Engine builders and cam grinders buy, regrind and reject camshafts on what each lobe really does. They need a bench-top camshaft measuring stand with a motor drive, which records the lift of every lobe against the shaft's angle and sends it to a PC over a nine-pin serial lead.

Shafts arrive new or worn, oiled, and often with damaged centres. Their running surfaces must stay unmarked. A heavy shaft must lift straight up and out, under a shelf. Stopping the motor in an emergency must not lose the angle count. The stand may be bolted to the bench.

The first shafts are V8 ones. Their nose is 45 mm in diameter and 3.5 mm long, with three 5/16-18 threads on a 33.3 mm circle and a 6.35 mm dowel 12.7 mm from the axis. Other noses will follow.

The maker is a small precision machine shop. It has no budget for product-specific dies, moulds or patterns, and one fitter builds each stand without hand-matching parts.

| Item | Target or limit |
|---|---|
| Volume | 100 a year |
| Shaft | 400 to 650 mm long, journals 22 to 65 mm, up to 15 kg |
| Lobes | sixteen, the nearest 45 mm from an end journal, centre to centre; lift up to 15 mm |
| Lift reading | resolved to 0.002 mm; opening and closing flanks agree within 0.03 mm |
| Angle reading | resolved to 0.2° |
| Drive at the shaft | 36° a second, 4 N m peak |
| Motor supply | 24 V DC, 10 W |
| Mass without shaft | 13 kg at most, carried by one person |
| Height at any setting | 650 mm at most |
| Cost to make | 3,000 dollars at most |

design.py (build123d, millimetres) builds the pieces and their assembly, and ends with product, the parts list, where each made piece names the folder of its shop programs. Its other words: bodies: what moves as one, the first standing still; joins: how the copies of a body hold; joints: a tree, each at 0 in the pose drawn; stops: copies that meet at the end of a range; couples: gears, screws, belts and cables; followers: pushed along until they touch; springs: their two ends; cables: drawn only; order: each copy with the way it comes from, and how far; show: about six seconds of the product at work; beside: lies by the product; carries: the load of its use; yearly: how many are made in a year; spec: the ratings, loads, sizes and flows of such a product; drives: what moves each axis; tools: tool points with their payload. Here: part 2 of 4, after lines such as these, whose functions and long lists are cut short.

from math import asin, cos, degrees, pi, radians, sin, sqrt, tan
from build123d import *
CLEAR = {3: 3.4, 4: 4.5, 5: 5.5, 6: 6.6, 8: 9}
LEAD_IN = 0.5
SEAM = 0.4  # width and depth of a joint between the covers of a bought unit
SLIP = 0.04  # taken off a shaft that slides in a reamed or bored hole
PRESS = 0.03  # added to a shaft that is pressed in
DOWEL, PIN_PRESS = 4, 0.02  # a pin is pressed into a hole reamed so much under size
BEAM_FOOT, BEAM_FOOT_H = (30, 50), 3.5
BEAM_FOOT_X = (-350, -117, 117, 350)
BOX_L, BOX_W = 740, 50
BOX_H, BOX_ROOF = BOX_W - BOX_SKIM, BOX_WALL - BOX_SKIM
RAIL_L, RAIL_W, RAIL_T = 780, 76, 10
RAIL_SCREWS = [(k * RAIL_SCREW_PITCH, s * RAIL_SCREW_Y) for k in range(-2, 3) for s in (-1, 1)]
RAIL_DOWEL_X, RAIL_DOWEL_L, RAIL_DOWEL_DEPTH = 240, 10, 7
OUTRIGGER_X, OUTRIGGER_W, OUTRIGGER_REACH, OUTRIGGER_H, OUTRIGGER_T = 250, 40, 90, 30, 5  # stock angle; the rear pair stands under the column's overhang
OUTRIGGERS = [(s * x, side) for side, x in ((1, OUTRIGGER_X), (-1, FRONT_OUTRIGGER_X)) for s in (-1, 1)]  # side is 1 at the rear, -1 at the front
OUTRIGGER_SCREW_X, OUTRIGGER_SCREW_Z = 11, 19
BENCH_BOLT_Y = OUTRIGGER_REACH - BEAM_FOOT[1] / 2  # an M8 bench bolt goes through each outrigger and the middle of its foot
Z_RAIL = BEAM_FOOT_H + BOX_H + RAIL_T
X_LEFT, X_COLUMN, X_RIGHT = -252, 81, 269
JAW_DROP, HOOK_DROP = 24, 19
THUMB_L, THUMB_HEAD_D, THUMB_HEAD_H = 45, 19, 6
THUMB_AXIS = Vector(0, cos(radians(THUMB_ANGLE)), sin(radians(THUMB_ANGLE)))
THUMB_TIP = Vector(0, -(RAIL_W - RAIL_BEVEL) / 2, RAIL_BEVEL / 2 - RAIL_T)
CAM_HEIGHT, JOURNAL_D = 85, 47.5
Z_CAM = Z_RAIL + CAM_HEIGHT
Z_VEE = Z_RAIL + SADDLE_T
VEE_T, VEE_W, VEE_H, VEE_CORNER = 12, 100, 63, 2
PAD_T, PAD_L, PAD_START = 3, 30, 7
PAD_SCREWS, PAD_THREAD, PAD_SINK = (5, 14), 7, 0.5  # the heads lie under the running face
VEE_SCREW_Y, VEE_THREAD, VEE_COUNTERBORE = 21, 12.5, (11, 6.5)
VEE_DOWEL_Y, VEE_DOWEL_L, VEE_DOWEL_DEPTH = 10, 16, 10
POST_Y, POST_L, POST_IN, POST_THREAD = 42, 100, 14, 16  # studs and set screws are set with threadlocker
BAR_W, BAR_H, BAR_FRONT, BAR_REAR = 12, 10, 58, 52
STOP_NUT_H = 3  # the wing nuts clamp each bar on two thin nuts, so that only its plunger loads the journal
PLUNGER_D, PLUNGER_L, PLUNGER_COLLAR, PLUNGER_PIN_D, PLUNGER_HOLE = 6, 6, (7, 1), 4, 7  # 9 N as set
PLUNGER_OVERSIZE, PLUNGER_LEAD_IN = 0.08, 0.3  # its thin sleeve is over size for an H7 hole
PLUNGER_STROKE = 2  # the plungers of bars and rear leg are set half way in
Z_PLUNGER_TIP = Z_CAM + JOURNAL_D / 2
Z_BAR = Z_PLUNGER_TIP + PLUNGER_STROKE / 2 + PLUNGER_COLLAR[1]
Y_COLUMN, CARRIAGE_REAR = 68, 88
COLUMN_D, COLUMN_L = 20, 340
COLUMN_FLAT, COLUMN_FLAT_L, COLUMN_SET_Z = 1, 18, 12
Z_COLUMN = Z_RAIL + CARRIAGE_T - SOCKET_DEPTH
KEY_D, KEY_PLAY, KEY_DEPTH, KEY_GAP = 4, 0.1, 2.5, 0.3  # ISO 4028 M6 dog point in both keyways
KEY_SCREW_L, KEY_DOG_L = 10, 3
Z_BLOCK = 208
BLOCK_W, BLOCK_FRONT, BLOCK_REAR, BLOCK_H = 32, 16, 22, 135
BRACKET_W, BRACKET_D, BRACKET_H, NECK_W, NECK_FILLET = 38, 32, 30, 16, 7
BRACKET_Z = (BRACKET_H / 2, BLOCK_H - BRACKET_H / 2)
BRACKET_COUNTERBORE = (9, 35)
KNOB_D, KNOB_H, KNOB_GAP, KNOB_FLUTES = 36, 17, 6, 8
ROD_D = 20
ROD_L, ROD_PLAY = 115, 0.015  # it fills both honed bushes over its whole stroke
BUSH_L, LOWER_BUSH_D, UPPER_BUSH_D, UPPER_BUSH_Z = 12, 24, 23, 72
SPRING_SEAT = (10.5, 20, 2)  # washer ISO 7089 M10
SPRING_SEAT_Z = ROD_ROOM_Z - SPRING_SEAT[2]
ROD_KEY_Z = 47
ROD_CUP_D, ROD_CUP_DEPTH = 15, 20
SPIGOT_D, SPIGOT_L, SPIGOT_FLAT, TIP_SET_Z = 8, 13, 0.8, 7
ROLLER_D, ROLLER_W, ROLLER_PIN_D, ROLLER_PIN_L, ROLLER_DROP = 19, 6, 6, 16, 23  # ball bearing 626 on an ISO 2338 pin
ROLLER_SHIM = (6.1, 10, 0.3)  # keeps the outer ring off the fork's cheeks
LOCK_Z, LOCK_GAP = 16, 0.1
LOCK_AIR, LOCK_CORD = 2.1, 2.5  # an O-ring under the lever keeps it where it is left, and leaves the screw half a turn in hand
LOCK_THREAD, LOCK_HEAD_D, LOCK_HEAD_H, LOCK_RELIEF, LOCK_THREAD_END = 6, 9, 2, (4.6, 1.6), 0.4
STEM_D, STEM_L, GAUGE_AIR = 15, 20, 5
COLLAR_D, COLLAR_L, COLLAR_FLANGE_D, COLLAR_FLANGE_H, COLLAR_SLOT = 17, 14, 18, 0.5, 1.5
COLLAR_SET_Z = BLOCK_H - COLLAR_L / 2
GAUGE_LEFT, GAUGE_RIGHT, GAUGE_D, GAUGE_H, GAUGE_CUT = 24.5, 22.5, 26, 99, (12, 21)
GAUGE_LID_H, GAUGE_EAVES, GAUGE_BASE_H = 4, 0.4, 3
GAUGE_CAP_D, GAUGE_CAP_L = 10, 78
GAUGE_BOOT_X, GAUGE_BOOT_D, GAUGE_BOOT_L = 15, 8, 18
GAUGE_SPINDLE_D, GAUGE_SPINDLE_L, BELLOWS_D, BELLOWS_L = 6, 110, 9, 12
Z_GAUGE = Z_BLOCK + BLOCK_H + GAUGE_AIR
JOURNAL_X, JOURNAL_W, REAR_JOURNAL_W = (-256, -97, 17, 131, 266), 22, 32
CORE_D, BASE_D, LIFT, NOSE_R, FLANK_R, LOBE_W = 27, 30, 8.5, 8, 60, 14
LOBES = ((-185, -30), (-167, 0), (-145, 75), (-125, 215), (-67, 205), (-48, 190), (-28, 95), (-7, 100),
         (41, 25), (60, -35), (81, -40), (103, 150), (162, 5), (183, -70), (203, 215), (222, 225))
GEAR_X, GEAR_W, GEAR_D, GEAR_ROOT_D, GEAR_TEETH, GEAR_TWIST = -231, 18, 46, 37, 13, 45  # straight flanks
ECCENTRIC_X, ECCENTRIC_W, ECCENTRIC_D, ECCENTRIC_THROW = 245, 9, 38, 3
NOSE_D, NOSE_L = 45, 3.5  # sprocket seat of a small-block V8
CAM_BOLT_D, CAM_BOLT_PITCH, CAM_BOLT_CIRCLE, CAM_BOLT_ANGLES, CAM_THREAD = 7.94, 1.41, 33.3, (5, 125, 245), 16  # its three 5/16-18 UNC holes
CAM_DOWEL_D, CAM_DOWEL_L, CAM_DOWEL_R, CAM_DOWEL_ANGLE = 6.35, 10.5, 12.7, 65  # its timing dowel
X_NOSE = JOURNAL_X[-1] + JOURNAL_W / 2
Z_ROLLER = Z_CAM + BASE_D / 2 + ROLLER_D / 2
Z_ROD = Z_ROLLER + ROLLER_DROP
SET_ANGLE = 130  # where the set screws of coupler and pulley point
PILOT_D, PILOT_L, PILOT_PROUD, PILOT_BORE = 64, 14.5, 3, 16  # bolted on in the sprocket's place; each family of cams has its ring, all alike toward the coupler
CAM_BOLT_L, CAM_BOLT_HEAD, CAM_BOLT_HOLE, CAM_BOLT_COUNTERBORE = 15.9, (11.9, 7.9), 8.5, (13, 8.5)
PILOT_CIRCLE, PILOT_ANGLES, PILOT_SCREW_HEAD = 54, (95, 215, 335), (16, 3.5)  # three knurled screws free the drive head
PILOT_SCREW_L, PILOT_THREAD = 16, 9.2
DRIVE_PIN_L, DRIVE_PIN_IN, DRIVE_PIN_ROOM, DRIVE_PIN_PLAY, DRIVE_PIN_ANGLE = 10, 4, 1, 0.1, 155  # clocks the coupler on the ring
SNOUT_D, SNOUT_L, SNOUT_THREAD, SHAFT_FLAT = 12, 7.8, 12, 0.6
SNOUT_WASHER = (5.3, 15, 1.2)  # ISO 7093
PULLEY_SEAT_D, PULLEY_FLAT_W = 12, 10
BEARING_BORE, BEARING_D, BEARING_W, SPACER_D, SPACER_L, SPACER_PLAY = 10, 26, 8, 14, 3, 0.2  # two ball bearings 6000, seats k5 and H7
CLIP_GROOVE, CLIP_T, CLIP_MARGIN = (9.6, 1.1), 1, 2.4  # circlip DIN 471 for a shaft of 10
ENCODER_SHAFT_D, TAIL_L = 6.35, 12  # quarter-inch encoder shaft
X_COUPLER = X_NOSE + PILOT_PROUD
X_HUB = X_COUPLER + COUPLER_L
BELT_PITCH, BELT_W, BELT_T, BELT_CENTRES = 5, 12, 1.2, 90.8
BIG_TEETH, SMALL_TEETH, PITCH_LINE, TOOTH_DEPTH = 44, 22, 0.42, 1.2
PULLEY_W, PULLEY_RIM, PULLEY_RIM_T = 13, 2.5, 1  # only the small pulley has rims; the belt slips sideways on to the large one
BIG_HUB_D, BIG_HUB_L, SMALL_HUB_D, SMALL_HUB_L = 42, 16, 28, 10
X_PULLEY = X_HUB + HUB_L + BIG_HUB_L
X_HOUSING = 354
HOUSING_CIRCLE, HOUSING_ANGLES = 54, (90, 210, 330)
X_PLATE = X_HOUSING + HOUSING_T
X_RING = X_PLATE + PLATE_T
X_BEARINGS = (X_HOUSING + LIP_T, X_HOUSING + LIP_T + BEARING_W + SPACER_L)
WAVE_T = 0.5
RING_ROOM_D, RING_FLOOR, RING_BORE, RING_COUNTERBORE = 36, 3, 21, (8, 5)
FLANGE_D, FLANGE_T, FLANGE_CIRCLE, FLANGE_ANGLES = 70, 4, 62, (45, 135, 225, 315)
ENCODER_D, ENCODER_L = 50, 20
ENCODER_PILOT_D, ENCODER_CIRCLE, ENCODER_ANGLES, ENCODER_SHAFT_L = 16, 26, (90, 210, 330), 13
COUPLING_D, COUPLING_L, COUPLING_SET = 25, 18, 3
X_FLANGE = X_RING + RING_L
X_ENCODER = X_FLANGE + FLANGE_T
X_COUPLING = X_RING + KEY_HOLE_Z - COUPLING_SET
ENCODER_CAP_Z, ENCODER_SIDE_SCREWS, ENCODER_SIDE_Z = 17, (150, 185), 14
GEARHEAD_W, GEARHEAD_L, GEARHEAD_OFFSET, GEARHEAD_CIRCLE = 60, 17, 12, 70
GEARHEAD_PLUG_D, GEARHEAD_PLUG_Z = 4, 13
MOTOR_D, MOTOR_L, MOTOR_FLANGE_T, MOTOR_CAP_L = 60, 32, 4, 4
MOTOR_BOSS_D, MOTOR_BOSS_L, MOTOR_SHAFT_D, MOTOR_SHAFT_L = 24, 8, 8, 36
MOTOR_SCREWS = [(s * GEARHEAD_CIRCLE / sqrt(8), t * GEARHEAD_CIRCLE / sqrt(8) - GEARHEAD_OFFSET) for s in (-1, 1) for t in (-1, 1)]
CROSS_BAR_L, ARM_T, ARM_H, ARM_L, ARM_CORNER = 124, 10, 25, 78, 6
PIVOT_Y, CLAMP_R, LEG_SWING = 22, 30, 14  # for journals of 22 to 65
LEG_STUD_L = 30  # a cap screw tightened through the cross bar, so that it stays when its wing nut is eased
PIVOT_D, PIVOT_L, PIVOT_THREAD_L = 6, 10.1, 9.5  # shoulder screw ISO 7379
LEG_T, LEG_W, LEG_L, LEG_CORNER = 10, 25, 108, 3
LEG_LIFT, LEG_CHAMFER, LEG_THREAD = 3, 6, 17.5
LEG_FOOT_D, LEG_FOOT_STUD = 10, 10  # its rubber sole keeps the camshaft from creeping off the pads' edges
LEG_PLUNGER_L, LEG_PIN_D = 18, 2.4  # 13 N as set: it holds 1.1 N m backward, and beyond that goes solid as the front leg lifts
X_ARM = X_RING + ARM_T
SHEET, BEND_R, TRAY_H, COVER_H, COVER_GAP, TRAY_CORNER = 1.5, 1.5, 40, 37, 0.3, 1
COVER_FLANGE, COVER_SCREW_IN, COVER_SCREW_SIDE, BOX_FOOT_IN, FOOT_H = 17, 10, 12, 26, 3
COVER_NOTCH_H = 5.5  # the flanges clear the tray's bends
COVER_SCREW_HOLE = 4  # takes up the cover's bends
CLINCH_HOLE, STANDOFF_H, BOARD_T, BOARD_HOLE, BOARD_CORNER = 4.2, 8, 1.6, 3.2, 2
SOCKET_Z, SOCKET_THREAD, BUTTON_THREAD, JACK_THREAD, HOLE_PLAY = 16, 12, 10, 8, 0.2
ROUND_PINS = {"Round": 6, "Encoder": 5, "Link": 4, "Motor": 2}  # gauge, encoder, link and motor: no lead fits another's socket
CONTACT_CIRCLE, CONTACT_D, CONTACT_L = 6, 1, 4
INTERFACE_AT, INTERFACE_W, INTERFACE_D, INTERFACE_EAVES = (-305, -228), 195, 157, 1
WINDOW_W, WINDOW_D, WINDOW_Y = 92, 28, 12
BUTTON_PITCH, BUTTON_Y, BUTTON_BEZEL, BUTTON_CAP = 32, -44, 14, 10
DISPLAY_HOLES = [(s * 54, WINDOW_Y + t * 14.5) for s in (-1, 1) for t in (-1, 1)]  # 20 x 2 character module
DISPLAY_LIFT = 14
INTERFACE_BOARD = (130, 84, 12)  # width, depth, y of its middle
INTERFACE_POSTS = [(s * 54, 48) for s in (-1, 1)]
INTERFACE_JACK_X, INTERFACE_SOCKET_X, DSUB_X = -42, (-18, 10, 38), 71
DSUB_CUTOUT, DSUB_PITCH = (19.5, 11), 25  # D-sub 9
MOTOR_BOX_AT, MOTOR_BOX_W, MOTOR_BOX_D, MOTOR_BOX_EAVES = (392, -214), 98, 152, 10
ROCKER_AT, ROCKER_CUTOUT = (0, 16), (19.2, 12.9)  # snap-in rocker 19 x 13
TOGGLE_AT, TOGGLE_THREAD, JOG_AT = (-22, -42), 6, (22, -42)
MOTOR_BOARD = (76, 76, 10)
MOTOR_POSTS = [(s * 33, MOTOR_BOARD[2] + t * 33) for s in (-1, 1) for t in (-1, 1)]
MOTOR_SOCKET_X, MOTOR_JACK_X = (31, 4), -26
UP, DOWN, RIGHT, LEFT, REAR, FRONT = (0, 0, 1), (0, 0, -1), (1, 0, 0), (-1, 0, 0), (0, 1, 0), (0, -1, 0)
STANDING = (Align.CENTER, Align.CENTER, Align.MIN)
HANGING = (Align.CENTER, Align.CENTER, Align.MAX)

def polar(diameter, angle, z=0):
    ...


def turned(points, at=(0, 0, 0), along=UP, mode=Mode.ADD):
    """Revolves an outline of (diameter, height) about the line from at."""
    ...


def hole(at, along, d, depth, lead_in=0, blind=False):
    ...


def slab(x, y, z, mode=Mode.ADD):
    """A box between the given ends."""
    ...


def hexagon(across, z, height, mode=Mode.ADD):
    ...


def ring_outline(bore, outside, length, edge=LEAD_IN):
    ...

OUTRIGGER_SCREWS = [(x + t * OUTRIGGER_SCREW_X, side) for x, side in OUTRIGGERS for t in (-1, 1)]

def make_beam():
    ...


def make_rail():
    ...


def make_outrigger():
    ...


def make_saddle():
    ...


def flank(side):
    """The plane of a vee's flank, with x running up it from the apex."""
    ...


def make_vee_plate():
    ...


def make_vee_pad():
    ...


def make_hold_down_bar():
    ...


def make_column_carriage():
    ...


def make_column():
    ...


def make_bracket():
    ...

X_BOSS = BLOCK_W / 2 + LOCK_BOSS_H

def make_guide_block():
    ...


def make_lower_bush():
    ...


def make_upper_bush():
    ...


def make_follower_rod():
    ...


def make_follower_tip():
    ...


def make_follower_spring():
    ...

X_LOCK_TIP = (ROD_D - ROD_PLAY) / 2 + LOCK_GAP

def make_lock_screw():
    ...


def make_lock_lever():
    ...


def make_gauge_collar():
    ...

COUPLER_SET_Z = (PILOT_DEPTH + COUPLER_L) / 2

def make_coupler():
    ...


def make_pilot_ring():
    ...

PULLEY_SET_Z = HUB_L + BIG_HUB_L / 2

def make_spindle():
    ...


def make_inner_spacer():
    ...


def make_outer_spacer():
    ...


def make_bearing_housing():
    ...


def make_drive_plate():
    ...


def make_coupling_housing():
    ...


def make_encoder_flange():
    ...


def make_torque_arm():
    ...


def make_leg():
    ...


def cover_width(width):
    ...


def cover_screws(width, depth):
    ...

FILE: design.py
def tray_body(width, depth, eaves, posts):
    """A black U; its sides stand 1 proud of the cover in front, and by the eaves behind."""
    with BuildSketch(Plane.XZ.offset(depth / 2 + 1)) as section:
        RectangleRounded(width, 2 * TRAY_H, BEND_R + SHEET, align=(Align.CENTER, Align.MIN))
        with Locations((0, SHEET)):
            RectangleRounded(width - 2 * SHEET, 2 * TRAY_H, BEND_R, align=(Align.CENTER, Align.MIN), mode=Mode.SUBTRACT)
        Rectangle(width, TRAY_H, align=(Align.CENTER, Align.MIN), mode=Mode.INTERSECT)
    tray = extrude(section.sketch, -(depth + 1 + eaves))
    fillet(tray.edges().filter_by(Axis.X).group_by(Axis.Z)[-1], TRAY_CORNER)
    for x, y in cover_screws(width, depth):
        hole((x, y, 0), UP, COVER_SCREW_HOLE, SHEET)
    for x, y in posts:
        hole((x, y, 0), UP, CLINCH_HOLE, SHEET)


def cover_body(width, depth):
    """Front, top and rear, with a flange folded in under each wall."""
    with BuildSketch(Plane.YZ) as section:
        with Locations((0, (COVER_H + SHEET) / 2)):
            RectangleRounded(depth, COVER_H - SHEET, BEND_R + SHEET)
            RectangleRounded(depth - 2 * SHEET, COVER_H - 3 * SHEET, BEND_R, mode=Mode.SUBTRACT)
        Rectangle(depth - 2 * COVER_FLANGE, COVER_H, mode=Mode.SUBTRACT)
    extrude(section.sketch, cover_width(width) / 2, both=True)
    for side in (-1, 1):
        slab((side * (cover_width(width) / 2 - BEND_R), side * width), (-depth, depth), (0, COVER_NOTCH_H), Mode.SUBTRACT)
    for x, y in cover_screws(width, depth):
        hole((x, y, SHEET), UP, CLINCH_HOLE, SHEET)


def top_cutout(at, size):
    slab((at[0] - size[0] / 2, at[0] + size[0] / 2), (at[1] - size[1] / 2, at[1] + size[1] / 2), (COVER_H - SHEET, COVER_H), Mode.SUBTRACT)


BUTTONS = [((k - 2) * BUTTON_PITCH, BUTTON_Y) for k in range(5)]
INTERFACE_TOP_HOLES = [(at, BUTTON_THREAD + HOLE_PLAY) for at in BUTTONS]
INTERFACE_REAR_HOLES = [(INTERFACE_JACK_X, JACK_THREAD + HOLE_PLAY), *[(x, SOCKET_THREAD + HOLE_PLAY) for x in INTERFACE_SOCKET_X],
                        *[(DSUB_X + s * DSUB_PITCH / 2, BOARD_HOLE) for s in (-1, 1)]]
MOTOR_TOP_HOLES = [(TOGGLE_AT, TOGGLE_THREAD + HOLE_PLAY), (JOG_AT, BUTTON_THREAD + HOLE_PLAY)]
MOTOR_REAR_HOLES = [(MOTOR_JACK_X, JACK_THREAD + HOLE_PLAY), *[(x, SOCKET_THREAD + HOLE_PLAY) for x in MOTOR_SOCKET_X]]


def panel_holes(depth, top, rear):
    for (x, y), d in top:
        hole((x, y, COVER_H), DOWN, d, SHEET)
    for x, d in rear:
        hole((x, depth / 2, SOCKET_Z), FRONT, d, SHEET)


def make_interface_tray():
    with BuildPart() as tray:
        tray_body(INTERFACE_W, INTERFACE_D, INTERFACE_EAVES, DISPLAY_HOLES + INTERFACE_POSTS)
    return tray.part


def make_interface_cover():
    with BuildPart() as cover:
        cover_body(INTERFACE_W, INTERFACE_D)
        panel_holes(INTERFACE_D, INTERFACE_TOP_HOLES, INTERFACE_REAR_HOLES)
        top_cutout((0, WINDOW_Y), (WINDOW_W, WINDOW_D))
        with Locations((DSUB_X, INTERFACE_D / 2, SOCKET_Z)):
            Box(DSUB_CUTOUT[0], 2 * SHEET, DSUB_CUTOUT[1], mode=Mode.SUBTRACT)
    return cover.part


def make_motor_tray():
    with BuildPart() as tray:
        tray_body(MOTOR_BOX_W, MOTOR_BOX_D, MOTOR_BOX_EAVES, MOTOR_POSTS)
    return tray.part


def make_motor_cover():
    with BuildPart() as cover:
        cover_body(MOTOR_BOX_W, MOTOR_BOX_D)
        panel_holes(MOTOR_BOX_D, MOTOR_TOP_HOLES, MOTOR_REAR_HOLES)
        top_cutout(ROCKER_AT, ROCKER_CUTOUT)
    return cover.part


def board_body(size, holes):
    with BuildSketch() as outline:
        with Locations((0, size[2])):
            RectangleRounded(size[0], size[1], BOARD_CORNER)
        with Locations(*holes):
            Circle(BOARD_HOLE / 2, mode=Mode.SUBTRACT)
    extrude(outline.sketch, BOARD_T)


def make_interface_board():
    with BuildPart() as board:
        board_body(INTERFACE_BOARD, DISPLAY_HOLES + INTERFACE_POSTS)
    return board.part


def make_motor_board():
    with BuildPart() as board:
        board_body(MOTOR_BOARD, MOTOR_POSTS)
    return board.part


# ---------------------------------------------------------------- standard parts


def shank(d, length):
    end = min(0.12 * d, 0.6)
    return [(0, -length), (d - 2 * end, -length), (d, end - length), (d, 0)]


def make_cap_screw(d, length):
    head, key = {3: (5.5, 2.5), 4: (7, 3), 5: (8.5, 4), 6: (10, 5), 8: (13, 6)}[d]
    with BuildPart() as screw:
        turned([*shank(d, length), (head, 0), (head, 0.9 * d), (0.9 * head, d), (0, d)])
        hexagon(key, d, -0.55 * d, Mode.SUBTRACT)
    return screw.part


def make_countersunk_screw(d, length):
    with BuildPart() as screw:
        turned([*shank(d, length)[:-1], (d, -0.62 * d), (2.24 * d, 0), (0, 0)])
        hexagon({3: 2, 5: 3}[d], 0, -0.44 * d, Mode.SUBTRACT)
    return screw.part


def make_button_screw(length):
    with BuildPart() as screw:
        turned([*shank(4, length), (7.6, 0), (7.6, 0.33), (6.9, 0.88), (3.1, 2.2), (0, 2.2)])
        hexagon(2.5, 2.2, -1.3, Mode.SUBTRACT)
    return screw.part


def make_cam_bolt():
    head, height = CAM_BOLT_HEAD
    with BuildPart() as bolt:
        turned([*shank(CAM_BOLT_D, CAM_BOLT_L), (head, 0), (head, 0.9 * height), (0.9 * head, height), (0, height)])
        hexagon(6.35, height, -0.55 * height, Mode.SUBTRACT)
    return bolt.part


def make_knurled_screw():
    head, height = PILOT_SCREW_HEAD
    with BuildPart() as screw:
        turned([*shank(4, PILOT_SCREW_L), (head - 0.8, 0), (head, 0.4), (head, height - 0.4), (head - 0.8, height), (0, height)])
        with PolarLocations(head / 2 + 0.2, 24):
            Cylinder(0.5, height, align=STANDING, mode=Mode.SUBTRACT)
    return screw.part


def make_pan_screw(length):
    with BuildPart() as screw:
        turned([*shank(3, length), (5.6, 0), (5.6, 1.1), (3.2, 2.4), (0, 2.4)])
        for size in ((2.6, 0.6), (0.6, 2.6)):
            with Locations((0, 0, 1)):
                Box(*size, 2, align=STANDING, mode=Mode.SUBTRACT)
    return screw.part


def make_set_screw(d, length):
    with BuildPart() as screw:
        turned([*shank(d, length), (0, 0)])
        hexagon(d / 2, 0, -0.39 * length, Mode.SUBTRACT)
    return screw.part


def make_key_screw():
    with BuildPart() as screw:
        turned([(0, -KEY_SCREW_L), (KEY_D, -KEY_SCREW_L), (KEY_D, KEY_DOG_L - KEY_SCREW_L), (6, KEY_DOG_L + 1 - KEY_SCREW_L), (6, 0), (0, 0)])
        hexagon(3, 0, -3.5, Mode.SUBTRACT)
    return screw.part


def make_shoulder_screw():
    """Its origin is its shoulder."""
    d = PIVOT_D - SLIP / 2
    with BuildPart() as screw:
        turned([*shank(5, PIVOT_THREAD_L), (d, 0), (d, PIVOT_L), (10, PIVOT_L), (10, PIVOT_L + 4), (9, PIVOT_L + 4.5), (0, PIVOT_L + 4.5)])
        hexagon(3, PIVOT_L + 4.5, -2.5, Mode.SUBTRACT)
    return screw.part


def make_stud(length):
    with BuildPart() as stud:
        turned([*shank(6, length), (0, 0)])
    return stud.part


def make_nut(d, across, height):
    with BuildPart() as nut:
        hexagon(across, 0, height)
        edge = 0.062 * across
        turned([(d, 0), (across, 0), (1.16 * across, edge), (1.16 * across, height - edge), (across, height), (d, height)], mode=Mode.INTERSECT)
    return nut.part


def make_lock_nut():
    with BuildPart() as nut:
        add(make_nut(4, 7, 3.2))
        turned([(4, 3.2), (6.6, 3.2), (5.6, 5), (4, 5)])
    return nut.part


def make_circlip():
    with BuildPart() as clip:
        with BuildSketch():
            with Locations((0, -0.4)):
                Circle(CLIP_GROOVE[0] / 2 + 1.4)
            with Locations((-2, 6.1), (2, 6.1)):
                Circle(1.65)
                Circle(0.75, mode=Mode.SUBTRACT)
            Circle(CLIP_GROOVE[0] / 2, mode=Mode.SUBTRACT)
            Rectangle(1, CLIP_GROOVE[0], align=(Align.CENTER, Align.MIN), mode=Mode.SUBTRACT)
        extrude(amount=CLIP_T)
    return clip.part


def make_wing_nut():
    with BuildPart() as nut:
        Cone(6, 4.8, 7.8, align=STANDING)
        with BuildSketch(Plane.XZ):
            Polygon((4, 2.8), (5.6, 2.8), (11.7, 7.8), (15, 13.8), (10.2, 15.6), (4, 7.8), align=None)
            mirror(about=Plane.YZ)
        extrude(amount=1.2, both=True)
        hole((0, 0, 0), UP, 6, 16)
    return nut.part


def make_ring(bore, outside, height):
    """A washer, a shim or a standoff."""
    with BuildPart() as ring:
        turned([(bore, 0), (outside, 0), (outside, height), (bore, height)])
    return ring.part


def make_bearing_ring(bore, outside, width):
    with BuildPart() as ring:
        turned(ring_outline(bore, outside, width, 0.3))
    return ring.part


def make_dowel(d, length):
    with BuildPart() as dowel:
        Cylinder(d / 2, length, align=STANDING)
        chamfer(dowel.edges().filter_by(GeomType.CIRCLE), 0.1 * d)
    return dowel.part


def make_clinch_nut():
    with BuildPart() as nut:
        turned([(3, -0.9), (CLINCH_HOLE, -0.9), (CLINCH_HOLE, 0), (6.3, 0), (6.3, 1.5), (3, 1.5)])
    return nut.part


def make_foot():
    with BuildPart() as foot:
        Cone(4.2, 5, FOOT_H, align=HANGING)
    return foot.part


def make_o_ring(bore, cord):
    with BuildPart() as ring:
        Torus((bore + cord) / 2, cord / 2)
    return ring.part


def make_bar_plunger():
    """Its origin is where the collar bears."""
    (collar, height), d = PLUNGER_COLLAR, PLUNGER_D + PLUNGER_OVERSIZE
    with BuildPart() as body:
        turned([(0, -height), (collar, -height), (collar, 0), (d, 0), (d, PLUNGER_L - 0.4), (d - 0.8, PLUNGER_L), (0, PLUNGER_L)])
        hole((0, 0, -height), UP, PLUNGER_PIN_D + SLIP, PLUNGER_L)
    return body.part


def make_leg_plunger():
    """Its origin is its lower end."""
    with BuildPart() as body:
        Cylinder(5 / 2, LEG_PLUNGER_L, align=STANDING)
        chamfer(body.edges().filter_by(GeomType.CIRCLE), 0.4)
        hole((0, 0, 0), UP, LEG_PIN_D + SLIP, PLUNGER_L)
    return body.part


def make_plunger_pin(d):
    """Its origin is its rounded tip."""
    with BuildPart() as pin:
        Cylinder(d / 2, PLUNGER_L - PLUNGER_STROKE / 2, align=STANDING)
        fillet(pin.edges().sort_by(Axis.Z)[0], 0.4 * d)
    return pin.part


def make_leg_foot():
    """Its origin is its sole."""
    with BuildPart() as foot:
        Cylinder(LEG_FOOT_D / 2, LEG_LIFT, align=STANDING)
        fillet(foot.edges().sort_by(Axis.Z)[0], 2)
        turned([*shank(5, LEG_FOOT_STUD), (0, 0)], (0, 0, LEG_LIFT), DOWN)
    return foot.part


def make_beam_foot():
    with BuildPart() as foot:
        with BuildSketch():
            RectangleRounded(*BEAM_FOOT, 2)
            Circle(CLEAR[8] / 2, mode=Mode.SUBTRACT)
        extrude(amount=-BEAM_FOOT_H)
    return foot.part


def make_thumb_screw():
    """Its origin is its brass tip."""
    with BuildPart() as screw:
        turned([(0, 0), (4, 0), (4.5, 0.3), (4.5, 2), (6, 2.8), (6, THUMB_L), (THUMB_HEAD_D - 2, THUMB_L), (THUMB_HEAD_D, THUMB_L + 1),
                (THUMB_HEAD_D, THUMB_L + THUMB_HEAD_H - 1), (THUMB_HEAD_D - 2, THUMB_L + THUMB_HEAD_H), (0, THUMB_L + THUMB_HEAD_H)])
        with Locations((0, 0, THUMB_L)), PolarLocations(THUMB_HEAD_D / 2 + 0.3, 18):
            Cylinder(0.8, THUMB_HEAD_H, align=STANDING, mode=Mode.SUBTRACT)
    return screw.part


KNOB_STUD = BRACKET_W / 2 + KNOB_GAP - (COLUMN_D - SLIP) / 2


def make_knob():
    """Its origin is its brass tip."""
    top = KNOB_STUD + KNOB_H
    with BuildPart() as knob:
        turned([(0, 0), (4, 0), (4.5, 0.3), (4.5, 1), (6, 1.8), (6, KNOB_STUD - 4), (14, KNOB_STUD - 4), (16, KNOB_STUD), (KNOB_D - 3, KNOB_STUD),
                (KNOB_D, KNOB_STUD + 1.5), (KNOB_D, top - 2), (KNOB_D - 4, top), (KNOB_D - 12, top), (KNOB_D - 14, top - 1), (0, top - 1)])
        with Locations((0, 0, KNOB_STUD)), PolarLocations(KNOB_D / 2 + 5, KNOB_FLUTES):
            Cylinder(7, KNOB_H, align=STANDING, mode=Mode.SUBTRACT)
    return knob.part


# ---------------------------------------------------------------- bought units


def make_gauge_body():
    with BuildPart() as gauge:
        lid = GAUGE_H - GAUGE_LID_H
        # Base, seam, case, seam, lid
        for low, high, grow in ((0, GAUGE_BASE_H, 0), (GAUGE_BASE_H, GAUGE_BASE_H + SEAM, -SEAM), (GAUGE_BASE_H + SEAM, lid - SEAM, 0),
                                (lid - SEAM, lid, -SEAM), (lid, GAUGE_H, GAUGE_EAVES)):
            with BuildSketch(Plane.XY.offset(low)):
                with Locations(((GAUGE_RIGHT - GAUGE_LEFT) / 2, 0)):
                    RectangleRounded(GAUGE_LEFT + GAUGE_RIGHT + 2 * grow, GAUGE_D + 2 * grow, 2.5 + grow)
            extrude(amount=high - low)
        fillet(gauge.edges().group_by(Axis.Z)[-1], 1)
        with BuildSketch(Plane.XZ):
            Polygon((-GAUGE_LEFT, 0), (GAUGE_CUT[0] - GAUGE_LEFT, 0), (-GAUGE_LEFT, GAUGE_CUT[1]), align=None)
        extrude(amount=GAUGE_D, both=True, mode=Mode.SUBTRACT)
        folds = [(BELLOWS_D - 2 * (k % 2), -STEM_L - k) for k in range(BELLOWS_L + 1)]
        turned([(0, 0), (STEM_D - SLIP / 2, 0), (STEM_D - SLIP / 2, -STEM_L), *folds, (0, -STEM_L - BELLOWS_L)])
        hole((0, 0, -STEM_L - BELLOWS_L), UP, GAUGE_SPINDLE_D + SLIP, STEM_L + BELLOWS_L + GAUGE_H - 10)
    return gauge.part


def make_gauge_cap():
    with BuildPart() as cap:
        Cylinder(GAUGE_CAP_D / 2, GAUGE_CAP_L, align=STANDING)
        chamfer(cap.edges().sort_by(Axis.Z)[-1], 0.8)
    return cap.part


def make_gauge_boot():
    with BuildPart() as boot:
        turned([(0, 0), (GAUGE_BOOT_D + 1, 0), (GAUGE_BOOT_D + 1, 3), (GAUGE_BOOT_D, 3), (GAUGE_BOOT_D - 1, GAUGE_BOOT_L), (0, GAUGE_BOOT_L)])
    return boot.part


def make_gauge_spindle():
    with BuildPart() as spindle:
        turned([(0, 0), (2, 0), (4, 1.5), (5, 4), (5, 9), (GAUGE_SPINDLE_D, 9), (GAUGE_SPINDLE_D, GAUGE_SPINDLE_L), (0, GAUGE_SPINDLE_L)])
    return spindle.part


def lobe_outline():
    """Base circle, two flank arcs and the nose, which points along x."""
    base, reach = BASE_D / 2, BASE_D / 2 + LIFT - NOSE_R
    u = ((FLANK_R - base) ** 2 - (FLANK_R - NOSE_R) ** 2 + reach**2) / (2 * reach)
    centre = Vector(u, -sqrt((FLANK_R - base) ** 2 - u**2))
    foot, shoulder = centre - centre.normalized() * FLANK_R, centre + (Vector(reach, 0) - centre).normalized() * FLANK_R
    with BuildSketch() as outline:
        with BuildLine():
            RadiusArc(foot, shoulder, FLANK_R)
            mirror(about=Plane.XZ)
            ThreePointArc(shoulder, (base + LIFT, 0), (shoulder.X, -shoulder.Y))
            ThreePointArc(foot, (-base, 0), (foot.X, -foot.Y))
        make_face()
    return outline.sketch


CAM_BOLTS = [polar(CAM_BOLT_CIRCLE, SET_ANGLE + angle, X_NOSE + NOSE_L) for angle in CAM_BOLT_ANGLES]


def make_camshaft():
    with BuildPart() as cam:
        turned([(0, JOURNAL_X[0]), (CORE_D, JOURNAL_X[0]), (CORE_D, X_NOSE), (NOSE_D - SLIP, X_NOSE),
                (NOSE_D - SLIP, X_NOSE + NOSE_L - LEAD_IN), (NOSE_D - SLIP - 1, X_NOSE + NOSE_L), (0, X_NOSE + NOSE_L)])
        for x, w in zip(JOURNAL_X, (REAR_JOURNAL_W, *[JOURNAL_W] * 4)):
            turned([(0, 0), (JOURNAL_D - 2, 0), (JOURNAL_D, 1), (JOURNAL_D, w - 1), (JOURNAL_D - 2, w), (0, w)], (0, 0, x - w / 2))
        for x, angle in LOBES:
            extrude(Location((0, 0, x), angle) * lobe_outline(), LOBE_W / 2, dir=UP, both=True)
        with Locations((0, ECCENTRIC_THROW, ECCENTRIC_X)):
            Cylinder(ECCENTRIC_D / 2, ECCENTRIC_W, align=STANDING)
        with BuildSketch(Plane.XY.offset(GEAR_X), mode=Mode.PRIVATE) as teeth:
            Polygon(*[polar(d, (k + part) * 360 / GEAR_TEETH)[:2] for k in range(GEAR_TEETH)
                      for d, part in ((GEAR_ROOT_D, 0), (GEAR_D, 0.25), (GEAR_D, 0.45), (GEAR_ROOT_D, 0.7))], align=None)
        add(Solid.extrude_linear_with_rotation(teeth.sketch.face(), (0, 0, GEAR_X), (0, 0, GEAR_W), GEAR_TWIST))
        for place in CAM_BOLTS:
            hole(place, DOWN, CAM_BOLT_D, CAM_THREAD, blind=True)
        turned([*shank(CAM_DOWEL_D, CAM_DOWEL_L), (0, 0)], polar(2 * CAM_DOWEL_R, SET_ANGLE + CAM_DOWEL_ANGLE, X_NOSE + NOSE_L), DOWN)
    return cam.part


def pulley_radius(teeth):
    return teeth * BELT_PITCH / (2 * pi) - PITCH_LINE


PULLEY_L = PULLEY_W + 2 * PULLEY_RIM_T


def make_pulley(teeth, bore, hub_d, hub_l, screw, rims):
    """Teeth and rims stand on z = 0, the hub hangs below."""
    r = pulley_radius(teeth)
    with BuildPart() as pulley:
        with BuildSketch():
            Circle(r)
            with PolarLocations(r, teeth):
                Polygon((-TOOTH_DEPTH, -0.9), (TOOTH_DEPTH, -1.8), (TOOTH_DEPTH, 1.8), (-TOOTH_DEPTH, 0.9), align=None, mode=Mode.SUBTRACT)
        extrude(amount=PULLEY_L)
        if rims:
            with Locations((0, 0, 0), (0, 0, PULLEY_L - PULLEY_RIM_T)):
                Cylinder(r + PULLEY_RIM, PULLEY_RIM_T, align=STANDING)
        turned([(0, 0), (hub_d, 0), (hub_d, LEAD_IN - hub_l), (hub_d - 1, -hub_l), (0, -hub_l)])
        hole((0, 0, -hub_l), UP, bore, hub_l + PULLEY_L, LEAD_IN)
        hole((hub_d / 2, 0, -hub_l / 2), LEFT, screw, hub_d / 2)
    return pulley.part


def make_belt():
    # Its back only; the teeth lie in the pulleys' gaps
    big, small = pulley_radius(BIG_TEETH), pulley_radius(SMALL_TEETH)
    lean = degrees(asin((big - small) / BELT_CENTRES))
    with BuildPart() as belt:
        with BuildSketch():
            for grow, mode in ((BELT_T, Mode.ADD), (0, Mode.SUBTRACT)):
                low = [Vector(polar(2 * (big + grow), angle)) for angle in (lean, 270, 180 - lean)]
                high = [Vector(polar(2 * (small + grow), angle)) + Vector(0, BELT_CENTRES) for angle in (lean, 90, 180 - lean)]
                with BuildLine():
                    ThreePointArc(*low)
                    Line(low[2], high[2])
                    ThreePointArc(*high)
                    Line(high[0], low[0])
                make_face(mode=mode)
        extrude(amount=BELT_W, dir=UP)
    return belt.part


def gearhead_outline():
    with BuildSketch() as outline:
        RectangleRounded(GEARHEAD_W, GEARHEAD_W, 3)
        with Locations((0, GEARHEAD_OFFSET)), Locations(*MOTOR_SCREWS):
            Circle(CLEAR[4] / 2, mode=Mode.SUBTRACT)
    return outline.sketch


def make_gearhead():
    """Its origin is where the output shaft leaves the mounting face."""
    with BuildPart() as gearhead:
        extrude(Pos(0, -GEARHEAD_OFFSET) * gearhead_outline(), GEARHEAD_L)
        Cylinder(MOTOR_BOSS_D / 2, MOTOR_BOSS_L, align=HANGING)
        hole((0, 0, -MOTOR_BOSS_L), UP, MOTOR_SHAFT_D + SLIP, MOTOR_BOSS_L + 12)
        # Grease plug
        turned([(0, 0), (GEARHEAD_PLUG_D, 0), (GEARHEAD_PLUG_D - 1, 0.6), (0, 0.6)], (-GEARHEAD_W / 2, -GEARHEAD_OFFSET, GEARHEAD_PLUG_Z), LEFT)
    return gearhead.part


MOTOR_TERMINAL = (0, -MOTOR_D / 2 - 3, MOTOR_L - 3)


def make_motor_can():
    """Its square flange hangs below z = 0."""
    seam = MOTOR_L - MOTOR_CAP_L
    with BuildPart() as can:
        Cylinder(MOTOR_D / 2, MOTOR_L, align=STANDING)
        fillet(can.edges().sort_by(Axis.Z)[-1], 1.5)
        for z in (0, seam):
            turned([(MOTOR_D - 2 * SEAM, z), (MOTOR_D, z), (MOTOR_D, z + SEAM), (MOTOR_D - 2 * SEAM, z + SEAM)], mode=Mode.SUBTRACT)
        extrude(gearhead_outline(), -MOTOR_FLANGE_T)
        with Locations((0, 0, MOTOR_L)):
            Cylinder(8, 1.5, align=STANDING)
        slab((-11, 11), (-MOTOR_D / 2 - 7, -MOTOR_D / 2 + 3), (10, MOTOR_TERMINAL[2]))
    return can.part


def make_motor_shaft():
    with BuildPart() as shaft:
        turned([*shank(MOTOR_SHAFT_D, MOTOR_SHAFT_L), (MOTOR_SHAFT_D, 12), (0, 12)])
        slab((MOTOR_SHAFT_D / 2 - SHAFT_FLAT, MOTOR_SHAFT_D), (-MOTOR_SHAFT_D, MOTOR_SHAFT_D), (-MOTOR_SHAFT_L, -12), Mode.SUBTRACT)
    return shaft.part


ENCODER_GLAND = (0, -ENCODER_D / 2 - 5, ENCODER_L - 7)

def make_encoder_body():
    with BuildPart() as encoder:
        turned([(0, -3), (ENCODER_PILOT_D - SLIP, -3), (ENCODER_PILOT_D - SLIP, 0), (ENCODER_D, 0), (ENCODER_D, ENCODER_CAP_Z), (ENCODER_D - 1, ENCODER_CAP_Z),
                (ENCODER_D - 1, ENCODER_L - 1), (ENCODER_D - 3, ENCODER_L), (0, ENCODER_L)])
        turned([(0, 0), (8, 0), (8, 8), (0, 8)], ENCODER_GLAND, REAR)
        # Heads of the cap's two screws
        for angle in ENCODER_SIDE_SCREWS:
            turned([(0, -0.5), (3.8, -0.5), (3.8, 0.6), (2.4, 1.2), (1.5, 1.2), (0, 0.3)], polar(ENCODER_D, angle, ENCODER_SIDE_Z), polar(2, angle))
        hole((0, 0, -3), UP, ENCODER_SHAFT_D + SLIP, 15)
        for angle in ENCODER_ANGLES:
            hole(polar(ENCODER_CIRCLE, angle), UP, 3, 7)
    return encoder.part


def make_encoder_shaft():
    with BuildPart() as shaft:
        turned([*shank(ENCODER_SHAFT_D, ENCODER_SHAFT_L), (ENCODER_SHAFT_D, 12), (0, 12)])
    return shaft.part


COUPLING_SCREWS = (COUPLING_SET, COUPLING_L - COUPLING_SET)


def make_coupling():
    with BuildPart() as coupling:
        turned(ring_outline(ENCODER_SHAFT_D, COUPLING_D, COUPLING_L))
        for z, side in ((6.5, 1), (8.8, -1), (11.1, 1)):
            slab((-COUPLING_D, COUPLING_D), (-side * 6, side * COUPLING_D), (z, z + 0.4), Mode.SUBTRACT)
        for z in COUPLING_SCREWS:
            hole((COUPLING_D / 2, 0, z), LEFT, 3, COUPLING_D / 2)
    return coupling.part


DISPLAY_BEZEL_H = 9


def make_display():
    with BuildPart() as display:
        with BuildSketch():
            with Locations((0, WINDOW_Y)):
                Rectangle(116, 37)
            with Locations(*DISPLAY_HOLES):
                Circle(BOARD_HOLE / 2, mode=Mode.SUBTRACT)
        extrude(amount=BOARD_T)
        with Locations((0, WINDOW_Y, BOARD_T)):
            Box(97, 30, DISPLAY_BEZEL_H, align=STANDING)
        with Locations((0, WINDOW_Y, BOARD_T + DISPLAY_BEZEL_H)):
            Box(83, 19, 0.6, align=HANGING, mode=Mode.SUBTRACT)
    return display.part


def make_display_spacer():
    with BuildPart() as spacer:
        hexagon(5.5, 0, DISPLAY_LIFT)
        turned([*shank(3, 6), (0, 0)])
        hole((0, 0, DISPLAY_LIFT), DOWN, 3, 7)
    return spacer.part


BUTTON_REACH, BUTTON_PINS, TOGGLE_PINS, ROCKER_PINS = 17, 4, 4.6, 7
BUTTON_STEM_D, BUTTON_STEM_TOP = 3, 4.5  # the cap is pushed on here


def make_button_body():
    with BuildPart() as body:
        Box(BUTTON_BEZEL, BUTTON_BEZEL, 2, align=STANDING)
        Cylinder(BUTTON_STEM_D / 2, BUTTON_STEM_TOP, align=STANDING)
        turned([(0, 0), (BUTTON_THREAD, 0), (BUTTON_THREAD, -8), (8.5, -8), (8.5, -13), (0, -13)])
        with GridLocations(BUTTON_PINS, 0, 2, 1):
            Box(0.5, 2.5, BUTTON_REACH, align=HANGING)
    return body.part


def make_button_cap():
    with BuildPart() as cap:
        with BuildSketch(Plane.XY.offset(2)):
            RectangleRounded(BUTTON_CAP, BUTTON_CAP, 1)
        extrude(amount=4, taper=5)
        hole((0, 0, 0), UP, BUTTON_STEM_D - PRESS, BUTTON_STEM_TOP)
    return cap.part


def make_rocker():
    with BuildPart() as rocker:
        Box(21, 15, 2, align=STANDING)
        Box(19, 12.7, 11, align=HANGING)
        with GridLocations(ROCKER_PINS, 0, 2, 1):
            Box(0.8, 4.8, 17.1, align=HANGING)
        with BuildSketch(Plane.XZ):
            Polygon((-8.3, 2), (8.3, 2), (8.3, 5.1), (-8.3, 3.1), align=None)
        extrude(amount=5, both=True)
    return rocker.part


def make_toggle():
    with BuildPart() as toggle:
        turned([(0, -SHEET), (TOGGLE_THREAD, -SHEET), (TOGGLE_THREAD, 6), (2.7, 6), (3.3, 15), (2, 16), (0, 16)])
        slab((-6.5, 6.5), (-4, 4), (-12, -SHEET))
        with GridLocations(TOGGLE_PINS, 0, 3, 1), Locations((0, 0, -12)):
            Box(0.8, 2, BUTTON_REACH - 12, align=HANGING)
    return toggle.part


JACK_REACH, SOCKET_REACH, DSUB_REACH = 13, 13, 9


def make_jack(barrel, pin):
    bore = barrel + 0.1
    with BuildPart() as jack:
        turned([(0, -JACK_REACH), (6.5, -JACK_REACH), (6.5, -8), (JACK_THREAD, -8), (JACK_THREAD, 0), (10, 0), (10, 2), (bore, 2), (bore, -7), (pin, -7), (pin, 0), (0, 0)])
    return jack.part


DC_PLUG_L, ROUND_PLUG_L, DSUB_PLUG_L = 28, 36, 42


def make_dc_plug(barrel, pin):
    with BuildPart() as plug:
        turned([(0, 1), (pin - PRESS, 1), (pin - PRESS, -6.5), (barrel, -6.5), (barrel, 2), (10, 2), (10, 18), (6, 20), (5, DC_PLUG_L), (0, DC_PLUG_L)])
    return plug.part


def make_round_socket(pins):
    with BuildPart() as socket:
        turned([(0, -SOCKET_REACH), (7, -SOCKET_REACH), (7, -9), (SOCKET_THREAD, -9), (SOCKET_THREAD, 0), (15, 0), (15, 1.5),
                (SOCKET_THREAD, 1.5), (SOCKET_THREAD, 7), (0, 7)])
        with Locations((0, 0, 7)), PolarLocations(CONTACT_CIRCLE / 2, pins):
            Cylinder(CONTACT_D / 2, CONTACT_L + 0.5, align=HANGING, mode=Mode.SUBTRACT)
    return socket.part


def make_round_plug(pins):
    with BuildPart() as plug:
        turned([(SOCKET_THREAD, 2), (15, 2), (15, 11), (12, 11), (12, 26), (9, 29), (9, ROUND_PLUG_L), (0, ROUND_PLUG_L), (0, 7), (SOCKET_THREAD, 7)])
        with Locations((0, 0, 32)):
            Box(15, 6, 5)
        with Locations((0, 0, 7)), PolarLocations(CONTACT_CIRCLE / 2, pins):
            Cylinder(CONTACT_D / 2, CONTACT_L, align=HANGING)
    return plug.part


def make_dsub_socket():
    """Its flange lies behind the panel."""
    with BuildPart() as socket:
        slab((-15.4, 15.4), (-6.25, 6.25), (-SHEET - 3, -SHEET))
        slab((-9.5, 9.5), (-5, 5), (-DSUB_REACH, -SHEET))
        with BuildSketch(Plane.XY.offset(-SHEET)):
            Trapezoid(16.3, 8, 80)
        extrude(amount=6)
        for side in (-1, 1):
            hole((side * DSUB_PITCH / 2, 0, -SHEET), DOWN, 3, 3)
    return socket.part


def make_jack_screw():
    with BuildPart() as screw:
        hexagon(4.75, 0, 4.5)
        turned([*shank(3, 5), (0, 0)])
    return screw.part


def make_dsub_plug():
    with BuildPart() as plug:
        with BuildSketch(Plane.XZ):
            Polygon((-16, 4.5), (16, 4.5), (16, 22), (7, 36), (7, DSUB_PLUG_L), (-7, DSUB_PLUG_L), (-7, 36), (-16, 22), align=None)
        extrude(amount=7.5, both=True)
        fillet(plug.edges().filter_by(Axis.Y), 1.5)
        with BuildSketch():
            Trapezoid(18, 9.4, 80)
            Trapezoid(16.3 - PRESS, 8 - PRESS, 80, mode=Mode.SUBTRACT)
        extrude(amount=4.5)
    return plug.part


# ---------------------------------------------------------------- places


def facing(at, way, x_dir=None):
    """Puts a piece's origin at a point, with its z along a way."""
    return Location(Plane(origin=at, z_dir=way, x_dir=x_dir))


def on_axis(x, turn=0, z=Z_CAM):
    """Along the cam axis: the piece's z points right, its x to the rear."""
    return facing((x, 0, z), RIGHT, REAR) * Rot(0, 0, turn)


def axial(x, diameter, angle):
    y, z, _ = polar(diameter, angle)
    return (x, y, Z_CAM + z)


def radial(x, radius, angle, z=Z_CAM):
    """A set screw whose top lies at that radius."""
    return on_axis(x, angle, z) * facing((radius, 0, 0), RIGHT)


SUPPORTS = (X_LEFT, X_RIGHT)
CARRIAGES = (X_LEFT, X_RIGHT, X_COLUMN)
PAD_PLACES = [Pos(x, 0, Z_VEE) * Location(flank(side)) * Pos(PAD_START, 0, 0) for x in SUPPORTS for side in (-1, 1)]
HEAD = Pos(X_COLUMN, 0, Z_BLOCK)
KEY_TOP = ROD_D / 2 - KEY_DEPTH + KEY_GAP + KEY_SCREW_L
Y_CLAMP, Y_LEG = PIVOT_Y + CLAMP_R, PIVOT_Y + ARM_L - LEG_W / 2
LEG_PLACES = [facing((X_ARM - LEG_T, s * Y_LEG, 0), RIGHT, REAR) for s in (-1, 1)]  # the rear leg takes the torque when the cam runs backward
X_SMALL_SET = X_PULLEY + PULLEY_L + SMALL_HUB_L / 2
INTERFACE, MOTOR_BOX = Pos(*INTERFACE_AT, FOOT_H), Pos(*MOTOR_BOX_AT, FOOT_H)
BOXES = ((INTERFACE, INTERFACE_W, INTERFACE_D), (MOTOR_BOX, MOTOR_BOX_W, MOTOR_BOX_D))
BOARD_TOP = STANDOFF_H + BOARD_T
BUTTON_PLACES = [*[INTERFACE * Pos(x, y, COVER_H) for x, y in BUTTONS], MOTOR_BOX * Pos(*JOG_AT, COVER_H)]
SOCKET_PLACES = [*[INTERFACE * facing((x, INTERFACE_D / 2, SOCKET_Z), REAR, RIGHT) for x in INTERFACE_SOCKET_X],
                 *[MOTOR_BOX * facing((x, MOTOR_BOX_D / 2, SOCKET_Z), REAR, RIGHT) for x in MOTOR_SOCKET_X]]
JACK_PLACES = [INTERFACE * facing((INTERFACE_JACK_X, INTERFACE_D / 2, SOCKET_Z), REAR), MOTOR_BOX * facing((MOTOR_JACK_X, MOTOR_BOX_D / 2, SOCKET_Z), REAR)]
DSUB_PLACE = INTERFACE * facing((DSUB_X, INTERFACE_D / 2, SOCKET_Z), REAR, RIGHT)
BEHIND_PANEL = facing((0, 0, -SHEET), DOWN)

if __name__ == "__main__":
    saddle, vee_plate, vee_pad, bar, bar_pad, bracket = make_saddle(), make_vee_plate(), make_vee_pad(), make_hold_down_bar(), make_plunger_pin(PLUNGER_PIN_D), make_bracket()
    wing_nut, post, thumb_screw, key_screw, foot, beam_foot = make_wing_nut(), make_stud(POST_L), make_thumb_screw(), make_key_screw(), make_foot(), make_beam_foot()
    vee_screw, pad_screw, bracket_screw = make_cap_screw(6, 16), make_countersunk_screw(3, 8), make_cap_screw(5, 35)
    dowel, shim, bar_plunger, stop_nut = make_dowel(DOWEL, VEE_DOWEL_L), make_ring(*ROLLER_SHIM), make_bar_plunger(), make_nut(6, 10, STOP_NUT_H)
    rail_dowel, rail_screw, outrigger, short_screw = make_dowel(DOWEL, RAIL_DOWEL_L), make_cap_screw(4, 10), make_outrigger(), make_cap_screw(5, 12)
    arm, leg, pivot_screw = make_torque_arm(), make_leg(), make_shoulder_screw()
    leg_screw, leg_stud, leg_washer = make_cap_screw(4, 12), make_cap_screw(6, LEG_STUD_L), make_ring(6.4, 12, 1.6)
    inner_ring, outer_ring = make_bearing_ring(BEARING_BORE, 15.1, BEARING_W), make_bearing_ring(15.2, BEARING_D, BEARING_W)
    pilot_screw, cam_bolt = make_knurled_screw(), make_cam_bolt()
    long_screw, flange_screw, encoder_screw = make_cap_screw(4, 40), make_cap_screw(3, 10), make_countersunk_screw(3, 10)
    motor_washer, motor_nut, coupling_screw = make_ring(4.3, 9, 0.8), make_lock_nut(), make_set_screw(3, 8)
    standoff, clinch_nut, pan_screw, display_spacer = make_ring(3, CLINCH_HOLE, STANDOFF_H), make_clinch_nut(), make_pan_screw(6), make_display_spacer()
    button_body, button_cap, button_nut = make_button_body(), make_button_cap(), make_nut(BUTTON_THREAD, 16, 5)
    sockets, plugs = [{name: make(pins) for name, pins in ROUND_PINS.items()} for make in (make_round_socket, make_round_plug)]
    socket_nut, jack_nut, jack_screw = make_nut(SOCKET_THREAD, 18, 6), make_nut(JACK_THREAD, 13, 4), make_jack_screw()
    assembly = Compound(children=[
        Pos(0, 0, BEAM_FOOT_H) * make_beam(),  # Beam-1
        Pos(0, 0, Z_RAIL) * make_rail(),  # Rail-1
        *[Pos(s * RAIL_DOWEL_X, 0, Z_RAIL - RAIL_T - BOX_ROOF) * rail_dowel for s in (-1, 1)],  # Rail dowel
        *[facing((x, y, Z_RAIL - RAIL_T - BOX_ROOF), DOWN) * rail_screw for x, y in RAIL_SCREWS],  # Rail screw
        *[facing((x, side * BOX_W / 2, BEAM_FOOT_H), UP, (side, 0, 0)) * outrigger for x, side in OUTRIGGERS],  # Outrigger
        *[facing((x, side * (BOX_W / 2 + OUTRIGGER_T), BEAM_FOOT_H + OUTRIGGER_SCREW_Z), (0, side, 0)) * short_screw for x, side in OUTRIGGER_SCREWS],  # Outrigger screw
        *[Pos(x, 0, BEAM_FOOT_H) * beam_foot for x in BEAM_FOOT_X],  # Beam foot
        *[Pos(x, side * (BOX_W / 2 + BENCH_BOLT_Y), BEAM_FOOT_H) * beam_foot for x, side in OUTRIGGERS],  # Beam foot
        *[Pos(x, 0, Z_RAIL) * saddle for x in SUPPORTS],  # Saddle
        *[Pos(x, 0, Z_VEE) * vee_plate for x in SUPPORTS],  # Vee plate
        *[Pos(x, s * VEE_DOWEL_Y, Z_VEE - VEE_DOWEL_L / 2) * dowel for x in SUPPORTS for s in (-1, 1)],  # Vee dowel
        *[facing((x, s * VEE_SCREW_Y, Z_RAIL + VEE_COUNTERBORE[1]), DOWN) * vee_screw for x in SUPPORTS for s in (-1, 1)],  # Vee screw
        *[place * vee_pad for place in PAD_PLACES],  # Vee pad
        *[place * Pos(u, 0, PAD_T - PAD_SINK - 0.05) * pad_screw for place in PAD_PLACES for u in PAD_SCREWS],  # Pad screw
        *[Pos(x, s * POST_Y, Z_VEE + VEE_H - POST_IN + POST_L) * post for x in SUPPORTS for s in (-1, 1)],  # Post
        *[Pos(x, 0, Z_BAR) * bar for x in SUPPORTS],  # Hold-down bar
        *[Pos(x, 0, Z_BAR) * bar_plunger for x in SUPPORTS],  # Hold-down plunger
        *[Pos(x, 0, Z_PLUNGER_TIP) * bar_pad for x in SUPPORTS],  # Hold-down pad
        *[Pos(x, s * POST_Y, Z_BAR - STOP_NUT_H) * stop_nut for x in SUPPORTS for s in (-1, 1)],  # Stop nut
        *[Location((x, s * POST_Y, Z_BAR + BAR_H), turn) * wing_nut for x in SUPPORTS for s, turn in ((-1, 105), (1, 15))],  # Wing nut
        *[facing(THUMB_TIP + Vector(x, 0, Z_RAIL), -THUMB_AXIS) * thumb_screw for x in CARRIAGES],  # Thumb screw
        Pos(X_COLUMN, 0, Z_RAIL) * make_column_carriage(),  # Column carriage-1
        Pos(X_COLUMN, Y_COLUMN, Z_COLUMN) * make_column(),  # Column-1
        facing((X_COLUMN, Y_COLUMN, Z_RAIL - HOOK_DROP), DOWN) * make_cap_screw(8, 30),  # Column screw-1
        facing((X_COLUMN, Y_COLUMN + COLUMN_D / 2 - COLUMN_FLAT + 10, Z_COLUMN + COLUMN_SET_Z), REAR) * make_set_screw(5, 10),  # Column set screw-1
        HEAD * make_guide_block(),  # Guide block-1
        *[HEAD * Pos(0, Y_COLUMN, z) * bracket for z in BRACKET_Z],  # Bracket
        *[HEAD * facing((0, Y_COLUMN + BRACKET_D / 2 - BRACKET_COUNTERBORE[1], z), REAR) * bracket_screw for z in BRACKET_Z],  # Bracket screw
        HEAD * facing((0, KEY_TOP, ROD_KEY_Z), REAR) * key_screw,  # Key screw-1
        HEAD * facing((KEY_TOP, Y_COLUMN, BRACKET_Z[1]), RIGHT) * key_screw,  # Key screw-2
        HEAD * facing(((COLUMN_D - SLIP) / 2, Y_COLUMN, BRACKET_Z[0]), RIGHT) * make_knob(),  # Head knob-1
        HEAD * make_lower_bush(),  # Lower bush-1
        HEAD * Pos(0, 0, UPPER_BUSH_Z) * make_upper_bush(),  # Upper bush-1
        HEAD * facing((X_LOCK_TIP, 0, LOCK_Z), RIGHT, REAR) * make_lock_screw(),  # Lock screw-1
        HEAD * facing((X_BOSS + LOCK_AIR, 0, LOCK_Z), RIGHT, REAR) * make_lock_lever(),  # Lock lever-1
        HEAD * facing((X_BOSS + LOCK_AIR / 2, 0, LOCK_Z), RIGHT) * make_o_ring(LOCK_THREAD, LOCK_CORD),  # Lever washer-1
        Pos(X_COLUMN, 0, Z_ROD) * make_follower_rod(),  # Follower rod-1
        Pos(X_COLUMN, 0, Z_ROD + ROD_L - ROD_CUP_DEPTH) * make_follower_spring(),  # Follower spring-1
        HEAD * Pos(0, 0, SPRING_SEAT_Z) * make_ring(*SPRING_SEAT),  # Spring seat-1
        Pos(X_COLUMN, 0, Z_ROD) * make_follower_tip(),  # Follower tip-1
        facing((X_COLUMN, SPIGOT_D / 2 - SPIGOT_FLAT + 6, Z_ROD + TIP_SET_Z), REAR) * make_set_screw(4, 6),  # Tip set screw-1
        on_axis(X_COLUMN - ROLLER_PIN_L / 2, z=Z_ROLLER) * make_dowel(ROLLER_PIN_D, ROLLER_PIN_L),  # Roller pin-1
        on_axis(X_COLUMN - ROLLER_W / 2, z=Z_ROLLER) * make_bearing_ring(ROLLER_PIN_D, 10.2, ROLLER_W),  # Roller inner ring-1
        on_axis(X_COLUMN - ROLLER_W / 2, z=Z_ROLLER) * make_bearing_ring(10.3, ROLLER_D, ROLLER_W),  # Roller-1
        *[facing((X_COLUMN + s * ROLLER_W / 2, 0, Z_ROLLER), (s, 0, 0)) * shim for s in (-1, 1)],  # Roller shim
        HEAD * Pos(0, 0, BLOCK_H) * make_gauge_collar(),  # Gauge collar-1
        HEAD * facing((-(COLLAR_D - SLIP) / 2 - 6, 0, COLLAR_SET_Z), LEFT) * make_set_screw(4, 6),  # Collar set screw-1
        Pos(X_COLUMN, 0, Z_GAUGE) * make_gauge_body(),  # Gauge body-1
        Pos(X_COLUMN, 0, Z_GAUGE + GAUGE_H) * make_gauge_cap(),  # Gauge cap-1
        Pos(X_COLUMN + GAUGE_BOOT_X, 0, Z_GAUGE + GAUGE_H) * make_gauge_boot(),  # Gauge boot-1
        Pos(X_COLUMN, 0, Z_ROD + ROD_L - ROD_CUP_DEPTH) * make_gauge_spindle(),  # Gauge spindle-1
        on_axis(0) * make_camshaft(),  # Camshaft-1
        on_axis(X_COUPLER, SET_ANGLE) * make_coupler(),  # Coupler-1
        on_axis(X_NOSE, SET_ANGLE) * make_pilot_ring(),  # Pilot ring-1
        *[facing(axial(X_NOSE + PILOT_L - CAM_BOLT_COUNTERBORE[1], CAM_BOLT_CIRCLE, SET_ANGLE + a), RIGHT) * cam_bolt for a in CAM_BOLT_ANGLES],  # Cam bolt
        *[facing(axial(X_HUB, PILOT_CIRCLE, SET_ANGLE + a), RIGHT) * pilot_screw for a in PILOT_ANGLES],  # Pilot screw
        facing(axial(X_NOSE + PILOT_L + DRIVE_PIN_IN, PILOT_CIRCLE, SET_ANGLE + DRIVE_PIN_ANGLE), LEFT) * make_dowel(DOWEL, DRIVE_PIN_L),  # Drive pin-1
        facing((X_NOSE + PILOT_L, 0, Z_CAM), LEFT) * make_ring(*SNOUT_WASHER),  # Spindle washer-1
        facing((X_NOSE + PILOT_L - SNOUT_WASHER[2], 0, Z_CAM), LEFT) * short_screw,  # Spindle screw-1
        radial(X_COUPLER + COUPLER_SET_Z, SNOUT_D / 2 - SHAFT_FLAT + 25, SET_ANGLE) * make_set_screw(4, 25),  # Coupler set screw-1
        on_axis(X_HUB, SET_ANGLE) * make_spindle(),  # Spindle-1
        on_axis(X_PULLEY, SET_ANGLE) * make_pulley(BIG_TEETH, PULLEY_SEAT_D, BIG_HUB_D, BIG_HUB_L, 5, rims=False),  # Spindle pulley-1
        radial(X_HUB + PULLEY_SET_Z, PULLEY_SEAT_D / 2 - SHAFT_FLAT + 12, SET_ANGLE) * make_set_screw(5, 12),  # Spindle pulley screw-1
        on_axis(X_HOUSING) * make_bearing_housing(),  # Bearing housing-1
        *[on_axis(x) * inner_ring for x in X_BEARINGS],  # Bearing inner ring
        *[on_axis(x) * outer_ring for x in X_BEARINGS],  # Bearing outer ring
        on_axis(X_BEARINGS[0] + BEARING_W) * make_inner_spacer(),  # Inner spacer-1
        on_axis(X_BEARINGS[0] + BEARING_W) * make_outer_spacer(),  # Outer spacer-1
        on_axis(X_BEARINGS[1] + BEARING_W) * make_circlip(),  # Circlip-1
        on_axis(X_BEARINGS[1] + BEARING_W) * make_ring(RING_BORE, BEARING_D - 0.4, WAVE_T),  # Wave washer-1
        on_axis(X_PLATE) * make_drive_plate(),  # Drive plate-1
        on_axis(X_RING) * make_coupling_housing(),  # Coupling housing-1
        *[facing(axial(X_FLANGE - RING_COUNTERBORE[1], HOUSING_CIRCLE, a), RIGHT) * long_screw for a in HOUSING_ANGLES],  # Housing screw
        on_axis(X_COUPLING) * make_coupling(),  # Encoder coupling-1
        *[radial(X_COUPLING + z, (ENCODER_SHAFT_D - play) / 2 + 8, 0) * coupling_screw for z, play in zip(COUPLING_SCREWS, (SLIP / 2, 0))],  # Coupling screw
        on_axis(X_FLANGE) * make_encoder_flange(),  # Encoder flange-1
        *[facing(axial(X_ENCODER, FLANGE_CIRCLE, a), RIGHT) * flange_screw for a in FLANGE_ANGLES],  # Flange screw
        on_axis(X_ENCODER) * make_encoder_body(),  # Encoder body-1
        on_axis(X_ENCODER) * make_encoder_shaft(),  # Encoder shaft-1
